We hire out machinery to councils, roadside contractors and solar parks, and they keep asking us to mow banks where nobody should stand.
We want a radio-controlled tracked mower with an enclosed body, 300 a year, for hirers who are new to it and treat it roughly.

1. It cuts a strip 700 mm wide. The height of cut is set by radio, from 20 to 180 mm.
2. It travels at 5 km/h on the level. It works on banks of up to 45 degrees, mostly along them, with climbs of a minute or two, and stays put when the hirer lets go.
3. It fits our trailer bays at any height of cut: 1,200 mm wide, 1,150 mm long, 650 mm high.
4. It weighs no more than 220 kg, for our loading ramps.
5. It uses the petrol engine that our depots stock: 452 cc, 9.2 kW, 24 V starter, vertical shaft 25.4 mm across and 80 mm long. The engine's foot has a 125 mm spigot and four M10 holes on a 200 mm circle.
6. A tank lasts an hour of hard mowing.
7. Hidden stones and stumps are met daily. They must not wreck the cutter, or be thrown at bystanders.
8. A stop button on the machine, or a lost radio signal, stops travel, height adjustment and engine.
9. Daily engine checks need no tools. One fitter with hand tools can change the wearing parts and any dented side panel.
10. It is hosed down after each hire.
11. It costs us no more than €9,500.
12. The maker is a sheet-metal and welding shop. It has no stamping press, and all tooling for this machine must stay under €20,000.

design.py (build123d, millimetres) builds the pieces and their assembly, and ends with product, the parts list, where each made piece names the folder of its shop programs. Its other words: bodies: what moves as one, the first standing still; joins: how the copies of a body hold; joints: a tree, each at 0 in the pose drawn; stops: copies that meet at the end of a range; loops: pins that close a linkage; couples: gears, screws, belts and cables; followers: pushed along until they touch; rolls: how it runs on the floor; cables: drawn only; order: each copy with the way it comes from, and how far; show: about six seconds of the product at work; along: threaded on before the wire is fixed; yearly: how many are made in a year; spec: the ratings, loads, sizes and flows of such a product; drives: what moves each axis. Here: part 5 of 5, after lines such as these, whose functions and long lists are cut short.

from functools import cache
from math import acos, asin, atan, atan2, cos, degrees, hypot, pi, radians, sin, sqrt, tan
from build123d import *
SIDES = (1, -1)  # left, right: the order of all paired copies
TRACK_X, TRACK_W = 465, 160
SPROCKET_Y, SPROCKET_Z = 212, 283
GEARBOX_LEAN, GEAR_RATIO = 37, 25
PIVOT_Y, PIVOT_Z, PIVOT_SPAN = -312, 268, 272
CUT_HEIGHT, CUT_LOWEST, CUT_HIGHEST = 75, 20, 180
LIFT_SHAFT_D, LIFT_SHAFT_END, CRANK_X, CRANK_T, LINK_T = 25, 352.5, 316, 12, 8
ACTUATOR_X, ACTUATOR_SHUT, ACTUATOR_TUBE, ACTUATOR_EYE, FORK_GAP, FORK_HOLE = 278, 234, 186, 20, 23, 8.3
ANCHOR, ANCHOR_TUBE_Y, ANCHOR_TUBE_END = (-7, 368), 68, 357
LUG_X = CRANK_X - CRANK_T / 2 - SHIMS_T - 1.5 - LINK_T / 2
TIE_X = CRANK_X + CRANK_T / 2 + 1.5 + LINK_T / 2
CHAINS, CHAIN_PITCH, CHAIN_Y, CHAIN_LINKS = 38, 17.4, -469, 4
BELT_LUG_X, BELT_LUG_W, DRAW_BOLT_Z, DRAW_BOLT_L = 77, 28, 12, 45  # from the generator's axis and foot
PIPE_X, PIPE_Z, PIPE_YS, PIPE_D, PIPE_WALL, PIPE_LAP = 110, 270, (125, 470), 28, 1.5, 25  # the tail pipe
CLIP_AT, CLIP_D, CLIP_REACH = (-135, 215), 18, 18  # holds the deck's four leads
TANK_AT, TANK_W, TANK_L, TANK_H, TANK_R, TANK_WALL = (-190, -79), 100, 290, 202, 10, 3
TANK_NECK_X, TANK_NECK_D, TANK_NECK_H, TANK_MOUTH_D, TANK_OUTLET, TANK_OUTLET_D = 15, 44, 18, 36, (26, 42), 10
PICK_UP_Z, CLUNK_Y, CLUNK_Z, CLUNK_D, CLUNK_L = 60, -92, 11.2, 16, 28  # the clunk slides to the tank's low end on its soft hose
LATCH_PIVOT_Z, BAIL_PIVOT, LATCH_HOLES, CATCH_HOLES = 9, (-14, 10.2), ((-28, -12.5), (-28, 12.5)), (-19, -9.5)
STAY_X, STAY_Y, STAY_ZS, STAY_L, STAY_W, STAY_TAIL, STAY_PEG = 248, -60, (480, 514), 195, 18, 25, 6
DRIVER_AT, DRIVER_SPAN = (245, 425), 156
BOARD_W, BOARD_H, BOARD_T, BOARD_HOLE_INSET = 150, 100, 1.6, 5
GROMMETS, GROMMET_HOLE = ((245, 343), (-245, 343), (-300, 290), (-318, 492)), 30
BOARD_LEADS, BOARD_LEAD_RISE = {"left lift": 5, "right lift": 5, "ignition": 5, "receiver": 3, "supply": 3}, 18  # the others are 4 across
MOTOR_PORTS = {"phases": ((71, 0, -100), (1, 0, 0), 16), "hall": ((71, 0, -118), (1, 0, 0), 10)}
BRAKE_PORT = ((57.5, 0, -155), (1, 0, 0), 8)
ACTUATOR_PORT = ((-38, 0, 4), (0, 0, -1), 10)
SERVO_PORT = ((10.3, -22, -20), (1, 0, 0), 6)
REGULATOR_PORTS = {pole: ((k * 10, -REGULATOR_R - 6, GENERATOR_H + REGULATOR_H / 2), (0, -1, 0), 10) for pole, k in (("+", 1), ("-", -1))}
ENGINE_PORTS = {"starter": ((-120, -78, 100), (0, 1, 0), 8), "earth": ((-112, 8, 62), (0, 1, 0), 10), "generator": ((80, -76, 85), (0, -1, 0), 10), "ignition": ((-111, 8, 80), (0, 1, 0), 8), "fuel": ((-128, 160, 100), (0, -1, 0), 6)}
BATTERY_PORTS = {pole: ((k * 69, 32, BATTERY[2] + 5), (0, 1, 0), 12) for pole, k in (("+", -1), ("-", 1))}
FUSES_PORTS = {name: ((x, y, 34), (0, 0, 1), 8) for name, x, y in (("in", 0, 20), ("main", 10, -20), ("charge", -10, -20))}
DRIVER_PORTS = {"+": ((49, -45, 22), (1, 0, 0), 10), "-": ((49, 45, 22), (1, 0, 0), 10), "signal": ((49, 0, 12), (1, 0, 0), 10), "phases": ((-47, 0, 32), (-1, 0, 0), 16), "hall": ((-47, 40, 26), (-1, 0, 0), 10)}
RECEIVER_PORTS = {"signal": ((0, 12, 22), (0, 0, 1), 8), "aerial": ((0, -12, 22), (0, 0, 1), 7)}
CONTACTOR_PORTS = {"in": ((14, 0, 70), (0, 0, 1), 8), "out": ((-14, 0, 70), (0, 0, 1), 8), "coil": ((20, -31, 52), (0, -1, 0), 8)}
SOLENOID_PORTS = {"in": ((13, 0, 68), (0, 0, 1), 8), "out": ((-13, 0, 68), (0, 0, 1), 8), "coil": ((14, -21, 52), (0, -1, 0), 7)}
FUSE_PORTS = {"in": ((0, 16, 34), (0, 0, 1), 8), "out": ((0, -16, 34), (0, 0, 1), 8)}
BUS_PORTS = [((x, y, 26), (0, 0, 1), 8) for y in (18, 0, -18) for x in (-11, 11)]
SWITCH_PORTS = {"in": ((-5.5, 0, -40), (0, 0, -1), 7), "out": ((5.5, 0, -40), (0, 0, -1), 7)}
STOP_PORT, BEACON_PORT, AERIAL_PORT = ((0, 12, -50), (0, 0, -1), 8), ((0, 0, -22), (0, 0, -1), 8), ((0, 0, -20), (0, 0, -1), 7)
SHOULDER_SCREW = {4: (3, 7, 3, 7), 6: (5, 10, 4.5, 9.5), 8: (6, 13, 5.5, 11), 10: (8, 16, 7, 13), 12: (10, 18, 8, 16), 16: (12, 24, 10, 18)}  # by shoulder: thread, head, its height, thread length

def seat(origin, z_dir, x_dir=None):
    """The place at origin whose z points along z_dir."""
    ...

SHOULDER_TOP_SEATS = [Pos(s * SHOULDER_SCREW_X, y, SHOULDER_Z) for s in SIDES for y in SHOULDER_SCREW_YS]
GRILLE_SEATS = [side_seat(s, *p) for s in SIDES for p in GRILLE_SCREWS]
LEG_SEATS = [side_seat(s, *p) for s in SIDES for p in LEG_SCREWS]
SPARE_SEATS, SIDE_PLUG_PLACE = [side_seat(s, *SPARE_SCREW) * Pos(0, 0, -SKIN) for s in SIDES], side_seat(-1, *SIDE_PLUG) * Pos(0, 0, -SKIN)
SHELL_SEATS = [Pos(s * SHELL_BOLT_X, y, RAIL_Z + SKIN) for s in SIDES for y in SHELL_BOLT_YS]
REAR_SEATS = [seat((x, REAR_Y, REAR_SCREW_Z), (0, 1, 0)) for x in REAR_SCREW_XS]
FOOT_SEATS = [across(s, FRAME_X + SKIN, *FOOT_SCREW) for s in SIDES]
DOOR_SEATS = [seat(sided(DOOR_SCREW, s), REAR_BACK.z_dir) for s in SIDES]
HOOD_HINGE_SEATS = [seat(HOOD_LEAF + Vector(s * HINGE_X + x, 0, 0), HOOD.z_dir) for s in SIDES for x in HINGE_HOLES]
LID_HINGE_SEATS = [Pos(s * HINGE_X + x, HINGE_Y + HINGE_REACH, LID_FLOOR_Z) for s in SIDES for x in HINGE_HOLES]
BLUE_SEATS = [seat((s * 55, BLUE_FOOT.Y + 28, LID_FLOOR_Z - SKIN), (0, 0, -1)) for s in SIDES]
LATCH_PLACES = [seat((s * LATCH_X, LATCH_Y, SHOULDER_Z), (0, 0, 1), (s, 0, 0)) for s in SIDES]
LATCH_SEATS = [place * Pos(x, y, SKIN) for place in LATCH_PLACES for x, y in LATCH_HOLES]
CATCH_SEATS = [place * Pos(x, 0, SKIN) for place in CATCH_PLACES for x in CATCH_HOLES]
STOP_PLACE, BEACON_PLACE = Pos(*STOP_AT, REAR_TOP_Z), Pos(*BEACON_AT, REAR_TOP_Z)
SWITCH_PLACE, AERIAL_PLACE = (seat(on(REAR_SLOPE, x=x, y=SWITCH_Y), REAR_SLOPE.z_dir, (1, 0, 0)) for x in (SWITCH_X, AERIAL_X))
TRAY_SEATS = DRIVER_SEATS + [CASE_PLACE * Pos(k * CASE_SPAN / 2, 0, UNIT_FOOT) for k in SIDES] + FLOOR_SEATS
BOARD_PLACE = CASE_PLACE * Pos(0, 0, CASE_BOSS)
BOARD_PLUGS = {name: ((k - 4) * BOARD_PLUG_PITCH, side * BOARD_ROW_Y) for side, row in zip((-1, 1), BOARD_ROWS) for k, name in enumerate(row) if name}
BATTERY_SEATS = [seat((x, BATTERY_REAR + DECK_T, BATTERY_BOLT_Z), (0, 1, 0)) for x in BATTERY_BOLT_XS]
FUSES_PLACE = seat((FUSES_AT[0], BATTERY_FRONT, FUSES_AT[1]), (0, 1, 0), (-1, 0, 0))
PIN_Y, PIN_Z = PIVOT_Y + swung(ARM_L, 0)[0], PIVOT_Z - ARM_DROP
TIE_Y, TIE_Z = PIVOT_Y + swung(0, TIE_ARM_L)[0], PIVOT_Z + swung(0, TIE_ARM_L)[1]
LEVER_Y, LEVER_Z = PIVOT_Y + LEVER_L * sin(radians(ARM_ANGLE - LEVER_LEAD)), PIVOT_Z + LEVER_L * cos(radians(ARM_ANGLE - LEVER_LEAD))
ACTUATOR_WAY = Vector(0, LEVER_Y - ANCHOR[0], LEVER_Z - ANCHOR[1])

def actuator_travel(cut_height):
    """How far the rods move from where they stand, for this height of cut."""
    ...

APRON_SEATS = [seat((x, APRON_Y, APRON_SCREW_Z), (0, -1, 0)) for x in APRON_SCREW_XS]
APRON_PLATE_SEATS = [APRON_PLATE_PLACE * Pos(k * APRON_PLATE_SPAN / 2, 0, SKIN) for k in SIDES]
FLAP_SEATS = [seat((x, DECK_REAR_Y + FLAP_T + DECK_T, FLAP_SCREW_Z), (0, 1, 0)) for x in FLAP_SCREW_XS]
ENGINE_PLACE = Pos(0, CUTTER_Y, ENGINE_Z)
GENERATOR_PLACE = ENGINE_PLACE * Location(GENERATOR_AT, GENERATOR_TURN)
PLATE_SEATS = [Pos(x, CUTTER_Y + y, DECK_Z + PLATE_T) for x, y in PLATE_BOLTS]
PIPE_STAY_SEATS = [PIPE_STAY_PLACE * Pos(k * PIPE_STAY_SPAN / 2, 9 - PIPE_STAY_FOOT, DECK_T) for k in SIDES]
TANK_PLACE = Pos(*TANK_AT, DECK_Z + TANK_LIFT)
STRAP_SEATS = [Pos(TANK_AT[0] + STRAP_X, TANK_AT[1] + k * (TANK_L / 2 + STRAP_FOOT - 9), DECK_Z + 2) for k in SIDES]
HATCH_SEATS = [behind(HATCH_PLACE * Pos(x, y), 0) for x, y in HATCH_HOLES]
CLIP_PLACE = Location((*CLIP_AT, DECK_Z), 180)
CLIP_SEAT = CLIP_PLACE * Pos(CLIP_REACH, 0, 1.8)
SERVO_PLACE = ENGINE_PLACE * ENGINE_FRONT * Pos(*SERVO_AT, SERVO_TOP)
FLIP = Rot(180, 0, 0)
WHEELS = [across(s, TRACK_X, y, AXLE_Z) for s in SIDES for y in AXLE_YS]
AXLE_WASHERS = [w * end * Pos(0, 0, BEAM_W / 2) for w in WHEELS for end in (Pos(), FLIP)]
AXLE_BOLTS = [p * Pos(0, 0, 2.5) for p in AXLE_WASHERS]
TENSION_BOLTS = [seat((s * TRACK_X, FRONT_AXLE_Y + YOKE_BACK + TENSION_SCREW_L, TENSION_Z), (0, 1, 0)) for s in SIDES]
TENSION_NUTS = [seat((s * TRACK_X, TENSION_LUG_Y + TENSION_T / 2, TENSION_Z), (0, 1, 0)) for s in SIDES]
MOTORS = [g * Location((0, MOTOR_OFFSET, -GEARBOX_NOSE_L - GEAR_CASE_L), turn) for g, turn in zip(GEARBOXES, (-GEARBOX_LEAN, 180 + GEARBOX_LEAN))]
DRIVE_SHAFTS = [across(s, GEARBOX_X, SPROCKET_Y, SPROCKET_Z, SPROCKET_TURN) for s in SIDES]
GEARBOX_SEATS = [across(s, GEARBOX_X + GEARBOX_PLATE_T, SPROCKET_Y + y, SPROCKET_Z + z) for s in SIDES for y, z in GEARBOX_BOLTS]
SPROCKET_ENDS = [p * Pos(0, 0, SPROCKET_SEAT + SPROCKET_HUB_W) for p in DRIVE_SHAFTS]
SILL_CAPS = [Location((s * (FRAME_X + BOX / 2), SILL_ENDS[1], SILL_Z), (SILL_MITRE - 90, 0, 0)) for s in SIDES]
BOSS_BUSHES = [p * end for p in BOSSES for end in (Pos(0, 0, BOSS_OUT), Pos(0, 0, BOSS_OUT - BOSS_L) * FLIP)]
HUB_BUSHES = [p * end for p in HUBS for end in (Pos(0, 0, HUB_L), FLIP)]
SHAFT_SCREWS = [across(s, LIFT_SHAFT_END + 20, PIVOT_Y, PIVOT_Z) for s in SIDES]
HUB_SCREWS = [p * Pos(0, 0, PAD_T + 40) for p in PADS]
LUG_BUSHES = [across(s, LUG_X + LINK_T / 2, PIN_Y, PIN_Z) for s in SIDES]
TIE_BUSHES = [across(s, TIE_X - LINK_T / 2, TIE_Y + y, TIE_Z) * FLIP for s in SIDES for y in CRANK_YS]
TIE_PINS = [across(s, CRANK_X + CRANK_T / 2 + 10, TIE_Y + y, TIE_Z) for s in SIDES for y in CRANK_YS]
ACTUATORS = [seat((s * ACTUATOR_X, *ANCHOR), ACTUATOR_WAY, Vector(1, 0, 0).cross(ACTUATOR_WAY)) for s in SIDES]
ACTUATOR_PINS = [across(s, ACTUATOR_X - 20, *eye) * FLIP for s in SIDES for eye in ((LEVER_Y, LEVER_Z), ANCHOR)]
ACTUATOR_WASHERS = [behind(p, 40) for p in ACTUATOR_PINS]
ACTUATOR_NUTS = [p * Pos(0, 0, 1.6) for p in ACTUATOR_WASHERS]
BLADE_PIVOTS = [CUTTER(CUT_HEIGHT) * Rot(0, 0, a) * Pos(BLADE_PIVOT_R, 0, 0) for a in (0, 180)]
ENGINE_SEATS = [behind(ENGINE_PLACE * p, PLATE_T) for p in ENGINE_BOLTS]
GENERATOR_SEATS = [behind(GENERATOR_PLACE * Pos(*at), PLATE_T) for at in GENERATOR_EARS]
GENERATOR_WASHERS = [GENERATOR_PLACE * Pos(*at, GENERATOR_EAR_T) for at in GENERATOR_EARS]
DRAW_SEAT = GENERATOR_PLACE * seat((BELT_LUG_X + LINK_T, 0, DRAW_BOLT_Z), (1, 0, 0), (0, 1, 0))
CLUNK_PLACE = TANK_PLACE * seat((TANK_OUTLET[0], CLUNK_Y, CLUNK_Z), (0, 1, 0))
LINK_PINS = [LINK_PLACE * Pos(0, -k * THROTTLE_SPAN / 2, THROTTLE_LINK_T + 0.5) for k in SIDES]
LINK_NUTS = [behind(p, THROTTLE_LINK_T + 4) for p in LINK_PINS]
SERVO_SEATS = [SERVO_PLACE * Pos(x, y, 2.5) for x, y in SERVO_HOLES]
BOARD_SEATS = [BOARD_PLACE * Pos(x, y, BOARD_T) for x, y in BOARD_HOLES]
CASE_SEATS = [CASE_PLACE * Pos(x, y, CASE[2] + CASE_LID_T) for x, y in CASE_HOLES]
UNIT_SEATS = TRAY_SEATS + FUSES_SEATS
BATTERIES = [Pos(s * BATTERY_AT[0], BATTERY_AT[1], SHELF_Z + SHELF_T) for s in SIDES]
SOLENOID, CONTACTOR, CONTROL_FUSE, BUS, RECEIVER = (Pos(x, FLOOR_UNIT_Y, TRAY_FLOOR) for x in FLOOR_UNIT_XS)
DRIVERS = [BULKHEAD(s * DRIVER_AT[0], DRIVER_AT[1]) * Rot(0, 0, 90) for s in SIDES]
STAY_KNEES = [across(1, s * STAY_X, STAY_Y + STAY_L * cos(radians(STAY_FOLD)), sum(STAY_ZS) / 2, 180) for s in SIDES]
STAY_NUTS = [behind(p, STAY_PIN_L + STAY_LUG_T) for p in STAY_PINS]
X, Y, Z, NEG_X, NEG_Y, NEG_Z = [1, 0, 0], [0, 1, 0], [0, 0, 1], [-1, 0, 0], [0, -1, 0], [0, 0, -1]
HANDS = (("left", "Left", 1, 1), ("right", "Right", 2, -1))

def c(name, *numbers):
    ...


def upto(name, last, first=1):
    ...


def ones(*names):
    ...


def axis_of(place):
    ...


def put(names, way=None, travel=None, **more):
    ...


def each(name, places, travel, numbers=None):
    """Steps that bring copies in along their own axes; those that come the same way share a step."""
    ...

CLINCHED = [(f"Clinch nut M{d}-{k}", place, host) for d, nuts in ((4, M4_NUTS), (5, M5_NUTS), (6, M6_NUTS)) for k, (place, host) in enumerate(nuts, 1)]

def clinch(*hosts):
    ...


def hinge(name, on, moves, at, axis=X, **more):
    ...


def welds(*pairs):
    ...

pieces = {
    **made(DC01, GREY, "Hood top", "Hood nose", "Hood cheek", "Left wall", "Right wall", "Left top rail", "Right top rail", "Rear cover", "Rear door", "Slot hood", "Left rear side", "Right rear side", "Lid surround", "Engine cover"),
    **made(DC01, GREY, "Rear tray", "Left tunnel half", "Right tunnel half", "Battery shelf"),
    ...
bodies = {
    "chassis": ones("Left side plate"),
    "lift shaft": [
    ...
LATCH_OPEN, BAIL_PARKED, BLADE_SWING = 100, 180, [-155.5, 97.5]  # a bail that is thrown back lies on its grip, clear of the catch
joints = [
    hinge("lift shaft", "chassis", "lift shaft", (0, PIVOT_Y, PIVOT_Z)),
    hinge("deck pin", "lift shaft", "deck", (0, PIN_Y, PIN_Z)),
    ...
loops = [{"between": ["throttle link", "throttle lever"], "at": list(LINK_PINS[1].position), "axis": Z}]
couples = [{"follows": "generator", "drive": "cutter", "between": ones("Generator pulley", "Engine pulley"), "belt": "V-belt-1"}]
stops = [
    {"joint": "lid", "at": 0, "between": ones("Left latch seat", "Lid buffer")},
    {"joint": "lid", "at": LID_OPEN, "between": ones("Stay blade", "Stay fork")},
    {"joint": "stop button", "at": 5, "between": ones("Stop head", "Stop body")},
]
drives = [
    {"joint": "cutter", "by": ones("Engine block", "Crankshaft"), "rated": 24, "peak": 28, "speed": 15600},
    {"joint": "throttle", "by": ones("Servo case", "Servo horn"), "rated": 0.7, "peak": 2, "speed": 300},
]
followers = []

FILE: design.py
joins = [
    *([name, host, "press"] for name, _, host in CLINCHED),
    ["Hole plug-1", "Right rear side-1", "snap"],
    ["Pipe clamp-1", "Tail pipe-1", "clamp"],
    ["Pipe sleeve-1", "Tail pipe-1", "press"],
    *([name, "Rear tray-1", "snap"] for name in upto("Grommet", 4)),
    *([name, "Chain rod-1", "linked"] for name in upto("Chain", CHAINS)),  # each swings and folds link by link, but is drawn rigid
    *([name, "Fuel tank-1", "press"] for name in ones("Neck seal", "Fuel outlet")),
    *([name, "Deck top-1", "glue"] for name in upto("Tank pad", 2)),
    *welds(*((name, "Rear door-1") for name in upto("Slot hood", 6))),
    *welds(("Hood top-1", "Hood nose-1"), ("Engine cover-1", "Lid surround-1"), ("Servo bracket-1", "Engine plate-1"), ("Belt lug-1", "Engine plate-1"), ("Tail pipe-1", "Pipe stay-1")),
    *welds(("Battery shelf-1", "Cross tube-1"), ("Left tunnel half-1", "Right tunnel half-1"), *((name, "Deck top-1") for name in ones("Baffle", "Front rib", "Rear rib") + upto("Plate nut", 4))),
    *welds(*((name, "Lift shaft-1") for name in upto("Lift lever", 4) + c("Bell crank", 1, 3))),
]
for hand, Hand, k, s in HANDS:
    front, rear, plate, beam, latch = 2 * k - 1, 2 * k, f"{Hand} side plate-1", f"{Hand} track beam-1", LATCH_PLACES[k - 1]
    bodies |= {
        f"{hand} sprocket": [f"{name}-{k}" for name in ("Sprocket", "Gearbox shaft", "Sprocket key", "Sprocket washer", "Sprocket bolt")],
        f"{hand} rotor": c("Motor rotor", k),
        f"{hand} crank": [f"Crank hub-{k}", *c("Hub bush", front, rear), *(f"{name}-{rear}" for name in ("Bell crank", "Deck pin", "Tie pin")), *upto("Shim pack", 4, 3) * (hand == "left")],
        f"{hand} tie rod": [f"Tie rod-{k}", *c("Tie bush", front, rear)],
        f"{hand} actuator": c("Actuator housing", k),
        f"{hand} rod": c("Actuator rod", k),
        f"blade {k}": c("Blade", k),
        f"{hand} latch": [f"Latch lever-{k}", f"Latch grip-{k}"],
        f"{hand} bail": c("Latch bail", k),
        f"{hand} stay fork": c("Stay fork", k),
        f"{hand} stay blade": c("Stay blade", k),
    }
    joints += [
        hinge(f"{hand} sprocket", "chassis", f"{hand} sprocket", (s * TRACK_X, SPROCKET_Y, SPROCKET_Z)),
        hinge(f"{hand} rotor", "chassis", f"{hand} rotor", MOTORS[k - 1].position),
        hinge(f"{hand} crank", "chassis", f"{hand} crank", (s * CRANK_X, PIVOT_Y + PIVOT_SPAN, PIVOT_Z)),
        hinge(f"{hand} tie rod", "lift shaft", f"{hand} tie rod", (s * TIE_X, TIE_Y, TIE_Z)),
        hinge(f"{hand} actuator", "chassis", f"{hand} actuator", (s * ACTUATOR_X, *ANCHOR)),
        {"name": f"{hand} lift", "type": "slide", "on": f"{hand} actuator", "moves": f"{hand} rod", "at": [s * ACTUATOR_X, *ANCHOR], "axis": list(ACTUATOR_WAY.normalized()),
         "range": [round(actuator_travel(h), 1) for h in (CUT_LOWEST, CUT_HIGHEST)]},
        hinge(f"blade {k}", "cutter", f"blade {k}", BLADE_PIVOTS[k - 1].position, Z, range=BLADE_SWING, holds_by="load"),
        hinge(f"{hand} latch", "lid", f"{hand} latch", (latch * Pos(0, 0, LATCH_PIVOT_Z)).position, (0, s, 0), range=[0, LATCH_OPEN], holds_by=[f"Latch bail-{k}", f"Latch catch-{k}"]),
        hinge(f"{hand} bail", f"{hand} latch", f"{hand} bail", (latch * Pos(BAIL_PIVOT[0], 0, BAIL_PIVOT[1])).position, (0, -s, 0), range=[0, BAIL_PARKED]),
        hinge(f"{hand} stay foot", "chassis", f"{hand} stay fork", (s * STAY_X, STAY_Y, STAY_ZS[0])),
        hinge(f"{hand} stay knee", f"{hand} stay fork", f"{hand} stay blade", STAY_KNEES[k - 1].position),
    ]
    followers += [{"joint": f"{hand} bail", "between": [f"Latch bail-{k}", f"{Hand} shoulder-1", f"Latch catch-{k}", *c("Latch screw", 2 * k + 3, 2 * k + 4), f"{Hand} latch seat-1"], "toward": -1}]
    stops += [{"joint": f"{hand} latch", "at": 0, "between": [f"Latch lever-{k}", f"Latch base-{k}"]}]
    stops += [{"joint": f"{hand} bail", "at": BAIL_PARKED, "between": [f"Latch bail-{k}", f"Latch grip-{k}"]}]
    stops += [{"joint": f"blade {k}", "at": end, "between": [f"Blade-{k}", "Blade carrier-1"]} for end in BLADE_SWING]
    loops += [
        {"between": ["deck", f"{hand} crank"], "at": [s * LUG_X, PIN_Y + PIVOT_SPAN, PIN_Z], "axis": X, "type": "slot", "along": Y},
        {"between": [f"{hand} tie rod", f"{hand} crank"], "at": [s * TIE_X, TIE_Y + PIVOT_SPAN, TIE_Z], "axis": X},
        {"between": [f"{hand} rod", "lift shaft"], "at": [s * ACTUATOR_X, LEVER_Y, LEVER_Z], "axis": X},  # the pin lies at the end of its slot unless the ground lifts the deck
        {"between": [f"{hand} stay blade", "lid"], "at": [s * STAY_X, STAY_Y, STAY_ZS[1]], "axis": X},
    ]
    couples += [{"follows": f"{hand} rotor", "drive": f"{hand} sprocket", "ratio": -GEAR_RATIO, "between": [f"Motor rotor-{k}", f"Gearbox shaft-{k}"], "unit": True}]
    drives += [
        {"joint": f"{hand} sprocket", "by": [f"Motor housing-{k}", f"Motor rotor-{k}"], "rated": 48, "peak": 110, "speed": 864, "brake": True},
        {"joint": f"{hand} lift", "by": [f"Actuator housing-{k}", f"Actuator rod-{k}"], "rated": 1500, "peak": 1500, "speed": 6, "brake": True},  # held by its self-locking screw
    ]
    for n, where in enumerate(("front", "middle", "rear"), 3 * k - 2):
        name = f"{hand} {where} wheel"
        bodies[name] = [f"Wheel-{n}", *c("Bearing outer ring", 2 * n - 1, 2 * n)]
        joints.append(hinge(name, "chassis", name, WHEELS[n - 1].position))
        couples.append({"follows": name, "drive": f"{hand} sprocket", "between": [f"Wheel-{n}", f"Sprocket-{k}"], "belt": f"Track-{k}"})  # the track runs round, but is drawn still
        joins += [[ring, f"Wheel-{n}", "press"] for ring in c("Bearing outer ring", 2 * n - 1, 2 * n)]
    joins += welds(*((name, to) for name in c("Outrigger", front, rear) for to in (plate, beam, f"Sill-{k}")), (f"Post-{k}", f"Sill-{k}"))
    joins += welds(*((name, plate) for name in [*ones("Cross tube", "Rear beam", "Rear tray"), *c("Post", k, k + 2), *c("Flange gusset", front, rear), *(f"{n}-{k}" for n in ("Sill", "Pivot boss", "Pivot pad", "Side bracket"))]))
    joins += welds((f"Sill cap-{k}", f"Sill-{k}"), *((f"Corner gusset-{k}", to) for to in (plate, "Rear beam-1")))
    joins += welds((f"Gearbox plate-{k}", beam), (f"Tension lug-{k}", beam), *((g, to) for g in c("Gusset", front, rear) for to in (beam, f"Gearbox plate-{k}")))
    joins += welds(*((fork, f"Post-{k + 2}") for fork in c("Anchor fork", front, rear)), (f"Bell crank-{rear}", f"Crank hub-{k}"), *((arm, f"Yoke back-{k}") for arm in c("Yoke arm", front, rear)))
    joins += welds(*((name, "Deck top-1") for name in (f"{Hand} skirt-1", f"Front lug-{k}", f"Rear lug-{k}")), *((name, f"{Hand} skirt-1") for name in ones("Baffle", "Front rib", "Rear rib")))
    joins += welds(*((f"Hood cheek-{k}", name) for name in ones("Hood top", "Hood nose", f"{Hand} wall")), *((f"{Hand} top rail-1", name) for name in ones("Hood top", "Rear cover")))
    joins += welds((f"{Hand} rear side-1", "Rear cover-1"), (f"Side bracket-{k + 2}", f"{Hand} rear side-1"), (f"Stay bracket-{k}", f"{Hand} top rail-1"), (f"Stay lug-{k}", "Lid surround-1"))
    joins += welds((f"{Hand} latch seat-1", "Lid surround-1"), (f"{Hand} tunnel half-1", "Rear tray-1"))
    joins += [[f"Lug bush-{k}", f"Front lug-{k}", "press"]]
    for n in (front, rear):
        joins += [[f"Pivot bush-{n}", f"Pivot boss-{k}", "press"], [f"Hub bush-{n}", f"Crank hub-{k}", "press"], [f"Tie bush-{n}", f"Tie rod-{k}", "press"]]


def group(name, *steps):
    return {"group": name, "steps": list(steps)}


def nutted(name, *way):
    """A panel gets its clinch nuts under the press, and then goes in."""
    return [group(name, put(ones(name)), *clinch(f"{name}-1")), put([f"@{name}"], *way)]


def wheel_steps(n, s):
    out, inward = [s, 0, 0], [-s, 0, 0]
    rings = lambda k: [f"Bearing outer ring-{k}", f"Bearing inner ring-{k}"]
    k = 1 + n // 3
    yoke = [group(f"yoke {k}", put(c("Yoke back", k)), put(c("Yoke arm", 2 * k - 1, 2 * k), NEG_Y, 10)), put([f"@yoke {k}"], Y, 220)] * (n % 3 == 1)
    return [
        group(f"wheel {n}", put(c("Wheel", n)), put(rings(2 * n), inward, 30), put(c("Bearing spacer", n), out, 50), put(rings(2 * n - 1), out, 30), *yoke, put(c("Axle", n), inward, 120), put(c("Axle sleeve", n), out, 50)),
        put([f"@wheel {n}"], NEG_Z, 200),
    ]


def side_frame_steps(Hand, k, s):
    out, inward, pair = [s, 0, 0], [-s, 0, 0], (2 * k - 1, 2 * k)
    return [
        put(c("Sill", k), out, 50), put(c("Outrigger", *pair), out, 50), put(c("Post", k), out, 50), put(c("Pivot boss", k), out, 30), put(c("Side bracket", k), out, 30), put(c("Pivot pad", k), inward, 40),
        put(c("Sill cap", k), axis_of(SILL_CAPS[k - 1]), 30), put(c("Corner gusset", k), NEG_Z, 60), put(c("Flange gusset", *pair), inward, 40), put(c("Post", k + 2), Z, 130), put(c("Anchor fork", *pair), Z, 130),
        put(ones(f"{Hand} track beam"), out, 120), put(c("Gusset", *pair), Z, 270), put(c("Gearbox plate", k), path=[[-s * 12, 0, 0], [0, 0, 270]]), put(c("Tension lug", k), Z, 270),
    ]


def gearmotor_steps(k, s):
    parts = [f"{name}-{k}" for name in ("Gearbox case", "Gearbox shaft", "Motor housing", "Motor rotor", "Motor brake")]
    return [put(parts, path=[[-s * 70, 0, 0], [0, 0, 260]]), put(c("Sprocket key", k), list(Plane(DRIVE_SHAFTS[k - 1]).x_dir), 15)]


DECK_PIN_DRAW = CRANK_X - CRANK_T / 2 + SHOULDER_SCREW[10][3] - LUG_X + LINK_T / 2 + 1
order = [
    # chassis: clinch nuts go into the loose panels, and welding and coating follow
    put(ones("Left side plate")), *clinch("Left side plate-1"), put(ones("Cross tube", "Rear beam"), NEG_X, 30), *nutted("Battery shelf", Z, 60),
    group("tray", put(ones("Rear tray")), *clinch("Rear tray-1"), put(ones("Left tunnel half"), Y, 190), put(ones("Right tunnel half"), Y, 190)), put(["@tray"], NEG_X, 40), *nutted("Right side plate", NEG_X, 40),
    *(step for _, Hand, k, s in HANDS for step in side_frame_steps(Hand, k, s)),
    put(upto("Grommet", 4), Y, 15), *each("Pivot bush", BOSS_BUSHES, 15),
    # running gear
    *(step for n in range(1, 7) for step in wheel_steps(n, 1 if n < 4 else -1)),
    *each("Axle washer", AXLE_WASHERS, 10), *each("Axle bolt", AXLE_BOLTS, 27), *each("Tension nut", TENSION_NUTS, 20), *each("Tension screw", TENSION_BOLTS, 95),
    *(step for _, _, k, s in HANDS for step in gearmotor_steps(k, s)),
    *each("Gearbox bolt", GEARBOX_SEATS, 30), *each("Sprocket", SPROCKET_ENDS, 90), *each("Sprocket washer", SPROCKET_ENDS, 10), *each("Sprocket bolt", SPROCKET_ENDS, 30),
    # lift
    group("lift shaft", put(ones("Lift shaft")), put(c("Lift lever", 2), X, 110), put(c("Lift lever", 1), X, 80), put(c("Bell crank", 1), X, 50), put(c("Lift lever", 3), NEG_X, 110), put(c("Lift lever", 4), NEG_X, 80), put(c("Bell crank", 3), NEG_X, 50)),

    put(["@lift shaft"], NEG_Z, 320), *each("Shaft screw", SHAFT_SCREWS, 40),
    *(step for _, _, k, s in HANDS for step in (
        group(f"crank {k}", put(c("Crank hub", k)), put(c("Bell crank", 2 * k), [-s, 0, 0], 20), *each("Hub bush", HUB_BUSHES, 15, (2 * k - 1, 2 * k))),
        put([f"@crank {k}"], NEG_Z, 280), *each("Hub screw", HUB_SCREWS, 60, (k,)),
        group(f"tie rod {k}", put(c("Tie rod", k)), *each("Tie bush", TIE_BUSHES, 10, (2 * k - 1, 2 * k))), put([f"@tie rod {k}"], Z, 130),
    )),
    *each("Tie pin", TIE_PINS, 25),
    # batteries
    put(ones("Battery fuses"), path=[[0, 90, 0], [0, 0, 200]]), *each("Unit screw", UNIT_SEATS, 15, range(len(TRAY_SEATS) + 1, len(UNIT_SEATS) + 1)),
    put(upto("Battery", 2), path=[[0, 30, 0], [0, 0, 250]]), put(ones("Battery bar"), Y, 20), *each("Battery screw", BATTERY_SEATS, 100),
    # deck and engine; the chassis is lowered over them, and a straight driver reaches the pins from the inside
    group(
        "deck", put(ones("Deck top")), *clinch("Deck top-1"), put(upto("Plate nut", 4), NEG_Z, 80), put(ones("Left skirt", "Right skirt"), NEG_Z, 80), put(ones("Baffle", "Front rib", "Rear rib"), NEG_Z, 100),
        put(upto("Front lug", 2) + upto("Rear lug", 2), Z, 30), *each("Lug bush", LUG_BUSHES, 10), put(ones("Apron plate"), Z, 30), *each("Apron plate screw", APRON_PLATE_SEATS, 30),
        group("curtain", put(ones("Chain carrier")), *clinch("Chain carrier-1"), put(upto("Chain", CHAINS), NEG_Z, 30), put(ones("Chain rod"), X, 700)),
        put(["@curtain"], NEG_Z, 100), *each("Apron screw", APRON_SEATS, 12), put(ones("Rear flap"), Y, 20), put(ones("Flap strip"), Y, 20), *each("Flap screw", FLAP_SEATS, 20),
        put(ones("Cable clip"), Z, 40), *each("Clip screw", [CLIP_SEAT], 40),
        group(
            "power unit", put(ones("Engine plate")), put(ones("Servo bracket", "Belt lug"), Z, 20), put(ones("Servo case", "Servo horn"), Z, 40), *each("Servo screw", SERVO_SEATS, 20),
            put(ones("Engine block", "Engine shroud", "Muffler", "Crankshaft", "Throttle lever"), Z, 140), *each("Engine bolt", ENGINE_SEATS, 35), put(ones("Crank key"), X, 15), put(ones("Engine pulley"), NEG_Z, 80),
            put(ones("Throttle link"), Z, 10), *each("Link pin", LINK_PINS, 15), *each("Link nut", LINK_NUTS, 6), *each("Generator bolt", GENERATOR_SEATS, 75),
        ),
        put(["@power unit"], Z, 100), *each("Plate washer", PLATE_SEATS, 300), *each("Plate bolt", PLATE_SEATS, 300),
    ),
    put(["@deck"], NEG_Z, 440), put(c("Shim pack", 1, 3), Z, 30), *(group(f"pin {n}", put(c("Deck pin", n)), put(c("Shim pack", 2 * n), X, 35)) for n in (1, 2)),
    *(put([pin], path=[[-s * DECK_PIN_DRAW, 0, 0], [0, -ahead, 0], [0, 0, 400]]) for s, pins in zip(SIDES, (["@pin 1", "@pin 2"], c("Deck pin", 3, 4))) for pin, ahead in zip(pins, (30, 230))),
    # generator, cutter, tank and tail pipe
    put(ones("Generator housing", "Generator rotor"), Z, 380), *each("Generator washer", GENERATOR_WASHERS, 350), *each("Generator nut", GENERATOR_WASHERS, 350),
    put(ones("Generator key"), path=[list(Plane(GENERATOR_PLACE).x_dir * 10), [0, 0, -160]]), put(ones("Generator pulley"), NEG_Z, 170), put(ones("Pulley washer"), NEG_Z, 160), put(ones("Pulley bolt"), NEG_Z, 170),
    put(ones("V-belt"), in_place="wound"),  # slipped over both pulleys with the generator slid in
    *each("Draw bolt", [DRAW_SEAT], DRAW_BOLT_L + 2), put(ones("Belt hatch"), NEG_Z, 140), *each("Hatch screw", HATCH_SEATS, 150),
    group(
        "cutter", put(ones("Blade carrier")), put(ones("Cutter hub"), Z, 20), put(upto("Carrier bolt", 2), NEG_Z, 20), put(upto("Blade", 2), NEG_Z, 20), put(upto("Blade bush", 2), NEG_Z, 15),
        put(upto("Blade bolt", 2), NEG_Z, 35), put(upto("Blade nut", 2), Z, 20),
    ),
    put(["@cutter"], NEG_Z, 150), put(ones("Centre washer"), NEG_Z, 90), put(ones("Centre bolt"), NEG_Z, 120),
    group("tank", put(ones("Fuel tank")), put(ones("Fuel clunk"), path=[[TANK_NECK_X - TANK_OUTLET[0], CLUNK_L / 2 - CLUNK_Y, 0], [0, 0, 220]]), put(ones("Fuel outlet"), Z, 160), put(ones("Filler neck", "Neck seal"), Z, 20), put(ones("Tank cap"), Z, 20)),
    put(upto("Tank pad", 2), Z, 380), put(["@tank"], Z, 380), put(ones("Tank strap"), Z, 380), *each("Strap screw", STRAP_SEATS, 380),
    group("tail pipe", put(ones("Tail pipe")), put(ones("Pipe stay"), Y, 240), put(ones("Pipe sleeve"), Y, 200), put(ones("Pipe clamp"), NEG_Y, 30)),
    put(["@tail pipe"], path=[[0, 30, 0], [0, 0, 60], [0, 400, 0]]), *each("Pipe screw", PIPE_STAY_SEATS, 20),
    *(put([f"Actuator housing-{k}", f"Actuator rod-{k}"], Z, 180) for k in (1, 2)), *each("Actuator pin", ACTUATOR_PINS, 54), *each("Actuator washer", ACTUATOR_WASHERS, 12), *each("Actuator nut", ACTUATOR_NUTS, 11),
    # electrics
    put([*upto("Motor driver", 2), *ones("Control box")], Y, 180), put(ones("Control board"), Y, 180), *each("Board screw", BOARD_SEATS, 180), put(ones("Control box lid"), Y, 140), *each("Box screw", CASE_SEATS, 140),
    put(ones("Contactor", "Starter solenoid", "Control fuse", "Bus bar", "Receiver"), Z, 260), *each("Unit screw", TRAY_SEATS, 15),
    # body
    group(
        "shell", put(ones("Hood nose")), put(upto("Hood cheek", 2), Y, 200), put(ones("Hood top"), Z, 40), *(step for name in ("Left wall", "Right wall", "Left top rail", "Right top rail", "Rear cover") for step in nutted(name, Y, 60)),
        *nutted("Left rear side", X, 30), *nutted("Right rear side", NEG_X, 30), put(c("Side bracket", 3), X, 30), put(c("Side bracket", 4), NEG_X, 30), put(upto("Stay bracket", 2), Z, 70), *each("Hole plug", [SIDE_PLUG_PLACE], 30),
        *(step for k in (1, 2) for step in (group(f"buffer {k}", put(c("Lid buffer", k)), put(c("Buffer nut", k), NEG_Z, 25)), put([f"@buffer {k}"], Z, 35))),
        put(ones("Stop guard", "Beacon"), Z, 25), put(ones("Stop body", "Stop head"), Z, 65), put(c("Panel nut", 1, 2), NEG_Z, 25), put(ones("Stop contacts"), NEG_Z, 20),
        put(ones("Main switch", "Aerial"), axis_of(SWITCH_PLACE), 45), put(["Panel nut-3", "Aerial nut-1"], axis_of(SWITCH_PLACE * FLIP), 45),
    ),
    put(["@shell"], Z, 310), *each("Shell screw", SHELL_SEATS + FOOT_SEATS, 15), group("door", put(ones("Rear door")), put(c("Slot hood", 1, 3, 4, 6), NEG_Y, 30), put(c("Slot hood", 2, 5), NEG_Y, 30)), put(["@door"], Y, 40), *each("Door screw", REAR_SEATS + DOOR_SEATS, 15),
    *(put([f"Hinge fixed leaf-{k}", f"Hinge moving leaf-{k}"], path=[[0, 30, -10], [0, 0, 80]]) for k in (1, 2)), *each("Hinge screw", HOOD_HINGE_SEATS, 10),
    group(
        "lid", put(ones("Lid surround")), *nutted("Left latch seat", Y, 20), *nutted("Right latch seat", Y, 20), put(ones("Engine cover"), Z, 70), put(upto("Stay lug", 2), NEG_Z, 40),
        *nutted("Cover nose", NEG_Y, 110), *each("Nose screw", BLUE_SEATS, 12),
        *(put([f"Stay fork-{k}", f"Stay blade-{k}"], NEG_Z, 40) for k in (1, 2)), *(put(c("Stay pin", 2 * k), path=[[-s * 22, 0, 0], [0, 0, -60]]) for _, _, k, s in HANDS), *each("Stay nut", STAY_NUTS, 15, (2, 4)),
    ),
    put(["@lid"], Z, 110), *each("Hinge screw", HOOD_HINGE_SEATS + LID_HINGE_SEATS, 10, range(5, 9)),
    *(step for _, _, k, s in HANDS for step in (put(c("Stay pin", 2 * k - 1), path=[[-s * 22, 0, 0], [0, 0, -22], [s * 350, 0, 0]]), put(c("Stay nut", 2 * k - 1), [s, 0, 0], 300))),
    *(step for _, Hand, k, s in HANDS for step in (
        group(f"shoulder {k}", put(ones(f"{Hand} shoulder")), *clinch(f"{Hand} shoulder-1"), put(c("Latch catch", k), Z, 15), *each("Latch screw", LATCH_SEATS + CATCH_SEATS, 12, (2 * k + 3, 2 * k + 4)),
              group(f"grille {k}", put(c("Side grille", k)), *clinch(f"Side grille-{k}")), put([f"@grille {k}"], axis_of(GRILLE_SEATS[3 * k - 1] * FLIP), 20),
              *each("Grille screw", GRILLE_SEATS, 14, range(3 * k - 2, 3 * k + 1))),
        put([f"@shoulder {k}"], path=[[s * 6, 0, 0], [0, 0, 200]]),
    )),
    *each("Top screw", SHOULDER_TOP_SEATS, 14), *each("Side screw", LEG_SEATS + SPARE_SEATS, 14),
    *(put([f"Latch {name}-{k}" for name in ("base", "lever", "grip", "bail")], path=[[s * 5, 0, 0], [0, 0, 40]]) for _, _, k, s in HANDS), *each("Latch screw", LATCH_SEATS, 20),
    put(upto("Track", 2), in_place="wound"),  # endless: levered over the wheels with the front axles slid back
]

# Wiring. Rails:
#   24 V: two 12 V 20 Ah batteries in series, through the 125 A main fuse beside them and the main switch to the contactor's "in"
#         stud. Nothing is live beyond the switch when it is off. 0 V is the bus bar. All in 16 mm2.
#   Charge: the generator's own regulator (28 V, 90 A), through a second 125 A fuse to the batteries' side of the main fuse; its
#         minus returns by the engine's earth stud and earth lead. All in 16 mm2.
#   24 V drive: the contactor's "out" stud, to the two drivers (50 A, 100 A peak each) and the starter's solenoid (60 A for seconds).
#   24 V control: from the "in" stud through the 15 A fuse beside it and a 1.5 mm2 lead to the board's 10 A fuse, 8 A at most.
#   5 V: the board's converter, 3 A, for controller, receiver and servo.
# Each track motor (38 A): its driver, by 3 x 6 mm2 and a Hall cable; the driver takes speed, direction and enable from the board.
# Each brake (1.05 A), the contactor's coil (0.3 A), the solenoid's coil (1.2 A), the beacon (0.13 A): a transistor on the board.
# Both lift actuators (1.5 A each): the board's two relays. Throttle servo and receiver: the board's 5 V plugs.
# The engine runs only while the board lifts the ignition's earth and feeds its fuel valve (0.4 A), both by the ignition lead:
# a lead that breaks or a plug that comes out shuts the valve.
# The stop button's two contacts, in series, feed the coils of contactor, solenoid, brakes, relays and fuel valve: pressed, it
# drops the drives and the starter, lets the brakes bite, stops the lift, earths the ignition and shuts the fuel off.
# The board's watchdog relay (6 A) is in series with them, and drops out unless the program keeps pulsing it. Like the board's
# other components, it is left undrawn.
# Cable ties, ring terminals and the fuel hoses' clips are left undrawn
RED_LEAD, BLACK_LEAD, HEAVY, BEND_RATIO = "red rubber", "black rubber", 8, 3.1
LOOP_YS, LOOP_Z, LOOP_END_X = (270, 258), 430, -190  # the slack arch to the deck: its legs on chassis and deck, and its crown
BUNDLE = {"starter": (4.05, -2), "earth": (-4.05, -2), "servo": (2.7, 5.3), "ignition": (-2.7, 5.3)}  # each lead's place in the deck's clip
RAIL_LEAD_Z, LEAD_FRONT_Y = 513, -272  # the batteries' leads: under the right top rail, and across the nose


def lead(place, port, length=0):
    """A socket's mouth, and the corner that lies length before it."""
    mouth = Plane(place * seat(*port[:2]))
    return [mouth.origin, mouth.origin + mouth.z_dir * length][: 2 if length else 1]


def into(place, port, length=0):
    return lead(place, port, length)[::-1]


def plug(name, z, pin=0):
    """From a plug on the board, and through the box's wall up or down to z."""
    x, y = BOARD_PLUGS[name]
    mouth, corner = lead(BOARD_PLACE, ((x + pin, y, BOARD_T), (0, 0, 1)), BOARD_LEAD_RISE)
    return [mouth, corner, Vector(corner.X, corner.Y, z)]


def grommet(k, dx, dz, rear, front):
    x, z = GROMMETS[k]
    return [(x + dx, rear, z + dz), (x + dx, front, z + dz)]


def slack_loop(name, rear):
    """From behind the bulkhead through a grommet, and up to the crown of the arch."""
    a, b = BUNDLE[name]
    x, y = GROMMETS[2][0] - a, LOOP_YS[0] - b
    return [*grommet(2, -a, -b, rear, y), (x, y, LOOP_Z + a), (LOOP_END_X, y, LOOP_Z + a)]


def clipped(name, beyond):
    """Down the arch's other leg, and forward through the clip on the deck."""
    a, b = BUNDLE[name]
    x, y, z = CLIP_PLACE.position + Vector(a, 0, CLIP_D / 2 + 2.3 + b)
    return [(x, LOOP_YS[1] - b, z + 45), (x, LOOP_YS[1] - b, z), (x, y - beyond, z)]


def along_rail(x, dx, rear):
    """Back under the top rail, and through the upper grommet."""
    return [(x, -155, RAIL_LEAD_Z), (x, 235, RAIL_LEAD_Z), *grommet(3, dx, 0, rear, 285)[::-1]]


def cable(d, finish, *corners, **beyond):
    """Straight runs on the chassis with rounded corners; beyond names the body that the cable goes on to, and its corners there."""
    stations = []
    for body, points in {**({"chassis": corners} if corners else {}), **beyond}.items():
        points = [Vector(p) for p in points]
        ways = [(b - a).normalized() for a, b in zip(points, points[1:])]
        stations.append((body, points[0], ways[0]))
        for p, before, after in zip(points[1:], ways, ways[1:]):
            back = BEND_RATIO * d * tan(radians(before.get_angle(after)) / 2)
            stations += [(body, p - before * back, before), (body, p + after * back, after)]
        stations.append((body, points[-1], ways[-1]))
    return {"d": d, "finish": finish, "through": [[body, [round(v, 2) for v in p], [round(v, 4) for v in way]] for body, p, way in stations]}


cables = [
    # batteries and generator
    cable(HEAVY, RED_LEAD, *lead(BATTERIES[0], BATTERY_PORTS["+"], 26), *into(BATTERIES[1], BATTERY_PORTS["-"], 26)),
    cable(HEAVY, RED_LEAD, *lead(BATTERIES[1], BATTERY_PORTS["+"], 26), *into(FUSES_PLACE, FUSES_PORTS["in"], 62)),
    cable(HEAVY, RED_LEAD, *lead(FUSES_PLACE, FUSES_PORTS["main"], 81), (-238, LEAD_FRONT_Y, 440), *along_rail(-305, -4.5, 355), (-322, 398, 434), *into(SWITCH_PLACE, SWITCH_PORTS["in"], 30)),
    cable(HEAVY, BLACK_LEAD, *lead(BATTERIES[0], BATTERY_PORTS["-"], 42), (-215, LEAD_FRONT_Y, 464), *along_rail(-296, 4.5, 385), (-313, 443, 440), *into(BUS, BUS_PORTS[0], 150)),
    cable(HEAVY, RED_LEAD, *lead(FUSES_PLACE, FUSES_PORTS["charge"], 79), (-130, LEAD_FRONT_Y, 330), deck=[(50, -240, 285), *into(GENERATOR_PLACE, REGULATOR_PORTS["+"], 32)]),
    cable(HEAVY, BLACK_LEAD, deck=[*lead(GENERATOR_PLACE, REGULATOR_PORTS["-"], 22), *into(ENGINE_PLACE, ENGINE_PORTS["generator"], 100)]),
    # supply
    cable(HEAVY, RED_LEAD, *lead(SWITCH_PLACE, SWITCH_PORTS["out"], 56), *into(CONTACTOR, CONTACTOR_PORTS["in"], 60)),
    cable(HEAVY, RED_LEAD, *lead(CONTACTOR, CONTACTOR_PORTS["in"]), *into(CONTROL_FUSE, FUSE_PORTS["in"], 36)),
    cable(3, RED_LEAD, *plug("supply", 452, 2), (-9, 363, 452), (-140, 363, 452), *into(CONTROL_FUSE, FUSE_PORTS["out"], 30)),
    cable(3, BLACK_LEAD, *plug("supply", 452, -2), (-4, 368, 452), (-80, 368, 452), *into(BUS, BUS_PORTS[5], 30)),
    # drivers; the left one's leads pass over the tunnel
    cable(HEAVY, RED_LEAD, *lead(CONTACTOR, CONTACTOR_PORTS["out"]), (-270, 455, 425), (200, 455, 425), (200, 385, 501), *into(DRIVERS[0], DRIVER_PORTS["+"], 27)),
    cable(HEAVY, RED_LEAD, *lead(CONTACTOR, CONTACTOR_PORTS["out"]), (-290, 385, 390), (-290, 385, 501), *into(DRIVERS[1], DRIVER_PORTS["+"], 27)),
    cable(HEAVY, BLACK_LEAD, *lead(DRIVERS[0], DRIVER_PORTS["-"], 27), (290, 385, 501), (290, 443, 422), *into(BUS, BUS_PORTS[1], 132)),
    cable(HEAVY, BLACK_LEAD, *lead(DRIVERS[1], DRIVER_PORTS["-"], 27), (-200, 385, 501), (-200, 385, 400), *into(BUS, BUS_PORTS[2], 65)),
    cable(4, BLACK_LEAD, *plug("left driver", 490), *into(DRIVERS[0], DRIVER_PORTS["signal"], 16)),
    cable(4, BLACK_LEAD, *plug("right driver", 492), (-120, 364, 492), (-165, 364, 492), (-188, 322, 492), *into(DRIVERS[1], DRIVER_PORTS["signal"], 18)),
    # controls
    cable(4, BLACK_LEAD, *plug("contactor", 294), (-75, 364, 294), *into(CONTACTOR, CONTACTOR_PORTS["coil"], 16)),
    cable(4, BLACK_LEAD, *plug("solenoid", 284), (-45, 378, 274), (-316, 386, 274), *into(SOLENOID, SOLENOID_PORTS["coil"], 18)),
    cable(4, BLACK_LEAD, *plug("stop", 455), (-85, 352, 455), *into(STOP_PLACE, STOP_PORT, 15)),
    cable(4, BLACK_LEAD, *plug("beacon", 455), *into(BEACON_PLACE, BEACON_PORT, 15)),
    cable(3, BLACK_LEAD, *plug("receiver", 464), (-108, 372, 464), (-108, 372, 345), *into(RECEIVER, RECEIVER_PORTS["signal"], 45)),
    cable(3, BLACK_LEAD, *lead(AERIAL_PLACE, AERIAL_PORT, 14), (-88, 420, 370), *into(RECEIVER, RECEIVER_PORTS["aerial"], 25)),
    # to the deck, by the slack arch
    cable(HEAVY, RED_LEAD, *lead(CONTACTOR, CONTACTOR_PORTS["out"]), *into(SOLENOID, SOLENOID_PORTS["in"])),
    cable(HEAVY, RED_LEAD, *lead(SOLENOID, SOLENOID_PORTS["out"], 26), (-343, 372, 358), *slack_loop("starter", 372),
          deck=[*clipped("starter", 50), (-131, 105, 197), (-129, -10, 197), *into(ENGINE_PLACE, ENGINE_PORTS["starter"], 40)]),
    cable(HEAVY, BLACK_LEAD, *lead(BUS, BUS_PORTS[4], 34), *slack_loop("earth", 366), deck=[*clipped("earth", 35), (-130, 110, 222), *into(ENGINE_PLACE, ENGINE_PORTS["earth"], 54)]),
    cable(5, BLACK_LEAD, *plug("ignition", 279), *slack_loop("ignition", 332), deck=[*clipped("ignition", 20), (-127, 130, 240), *into(ENGINE_PLACE, ENGINE_PORTS["ignition"], 54)]),
    cable(4, BLACK_LEAD, *plug("servo", 270), *slack_loop("servo", 346), deck=[*clipped("servo", 25), (-118, 140, 183), (-123, 60, 183), (-123, -212, 183), *into(SERVO_PLACE, SERVO_PORT, 20)]),
    # fuel: from the tank to the pump, and inside it from the pick-up pipe to the clunk
    cable(8, BLACK_LEAD, deck=[*lead(TANK_PLACE, ((*TANK_OUTLET, TANK_H + 14), Z), 28), (-128, 45, 388), *into(ENGINE_PLACE, ENGINE_PORTS["fuel"], 83)]),
    cable(6, BLACK_LEAD, deck=[*lead(TANK_PLACE, ((*TANK_OUTLET, PICK_UP_Z), NEG_Z), PICK_UP_Z - CLUNK_Z), CLUNK_PLACE.position + Vector(0, 60, 0)], clunk=into(CLUNK_PLACE, ((0, 0, 0), Z), 10)),
]
BRAKE_WAYS = ([*plug("left brake", 290), (-6, 366, 290), (-6, 366, 418), (237, 366, 418)], [*plug("right brake", 286), (-175, 346, 286)])
LIFT_WAYS = ([*plug("left lift", 290), (8, 374, 290), (8, 374, 425), (253, 374, 425)], [*plug("right lift", 293), (-170, 354, 293)])
for (hand, _, k, s), brake_way, lift_way in zip(HANDS, BRAKE_WAYS, LIFT_WAYS):
    driver, motor, x = DRIVERS[k - 1], MOTORS[k - 1], s * DRIVER_AT[0]
    cables += [
        cable(10, BLACK_LEAD, *lead(driver, DRIVER_PORTS["phases"]), (x, 342, GROMMETS[k - 1][1]), *into(motor, MOTOR_PORTS["phases"])),
        cable(5, BLACK_LEAD, *lead(driver, DRIVER_PORTS["hall"], 42.5), *grommet(k - 1, -s * 3, -7.5, 336, 300), *into(motor, MOTOR_PORTS["hall"], 14)),
        cable(4, BLACK_LEAD, *brake_way, *grommet(k - 1, -s * 8, 2, brake_way[-1][1], 300), *into(motor, BRAKE_PORT, 25)),
        cable(5, BLACK_LEAD, *lift_way, *grommet(k - 1, s * 8, 0, lift_way[-1][1], 280), (x + s * 14, 280, 412), (x + s * 14, 110, 412), **{f"{hand} actuator": into(ACTUATORS[k - 1], ACTUATOR_PORT, 30)}),
    ]

product = {
    "name": "Radio-controlled tracked mower, 700 mm cut",
    "yearly": 300,
    "pieces": pieces,
    "bodies": bodies,
    "joins": joins,
    "joints": joints,
    "stops": stops,
    "loops": loops,
    "couples": couples,
    "followers": followers,
    "drives": drives,
    "rolls": {"along": NEG_Y, "wheels": [["left sprocket", "Sprocket-1"], ["right sprocket", "Sprocket-2"]]},  # it stands on the tracks that these drive
    "cables": cables,
    "order": order,
    "show": [
        {"move": {"throttle": 25, "left lift": 60, "cutter": 720}, "seconds": 1.5},
        {"move": {"roll": 500, "cutter": 2880}, "seconds": 2, "steady": True},
        {"move": {"left lift": 0, "cutter": 4320}, "seconds": 1.5},
        {"move": {"roll": 1000, "cutter": 6480}, "seconds": 2, "steady": True},
    ],
    "spec": {
        "size": [1090, 970, 570], "grams": 220000, "volts": 24,
        "loads": [{"joint": drive["joint"], "newton_metres": drive["peak"]} for drive in drives if drive["joint"] in ("cutter", "left sprocket", "right sprocket")],
        "flows": [
            {"of": "petrol", "bar": 0.1, "in": list((TANK_PLACE * Pos(*TANK_OUTLET, PICK_UP_Z + 2)).position), "out": list((TANK_PLACE * Pos(*TANK_OUTLET, TANK_H + 12)).position), "bore": 3},
            {"of": "exhaust gas", "bar": 0.05, "in": [PIPE_X, PIPE_YS[0], PIPE_Z], "out": [PIPE_X, PIPE_YS[1] - 2, PIPE_Z], "bore": 20},
        ],
    },
}
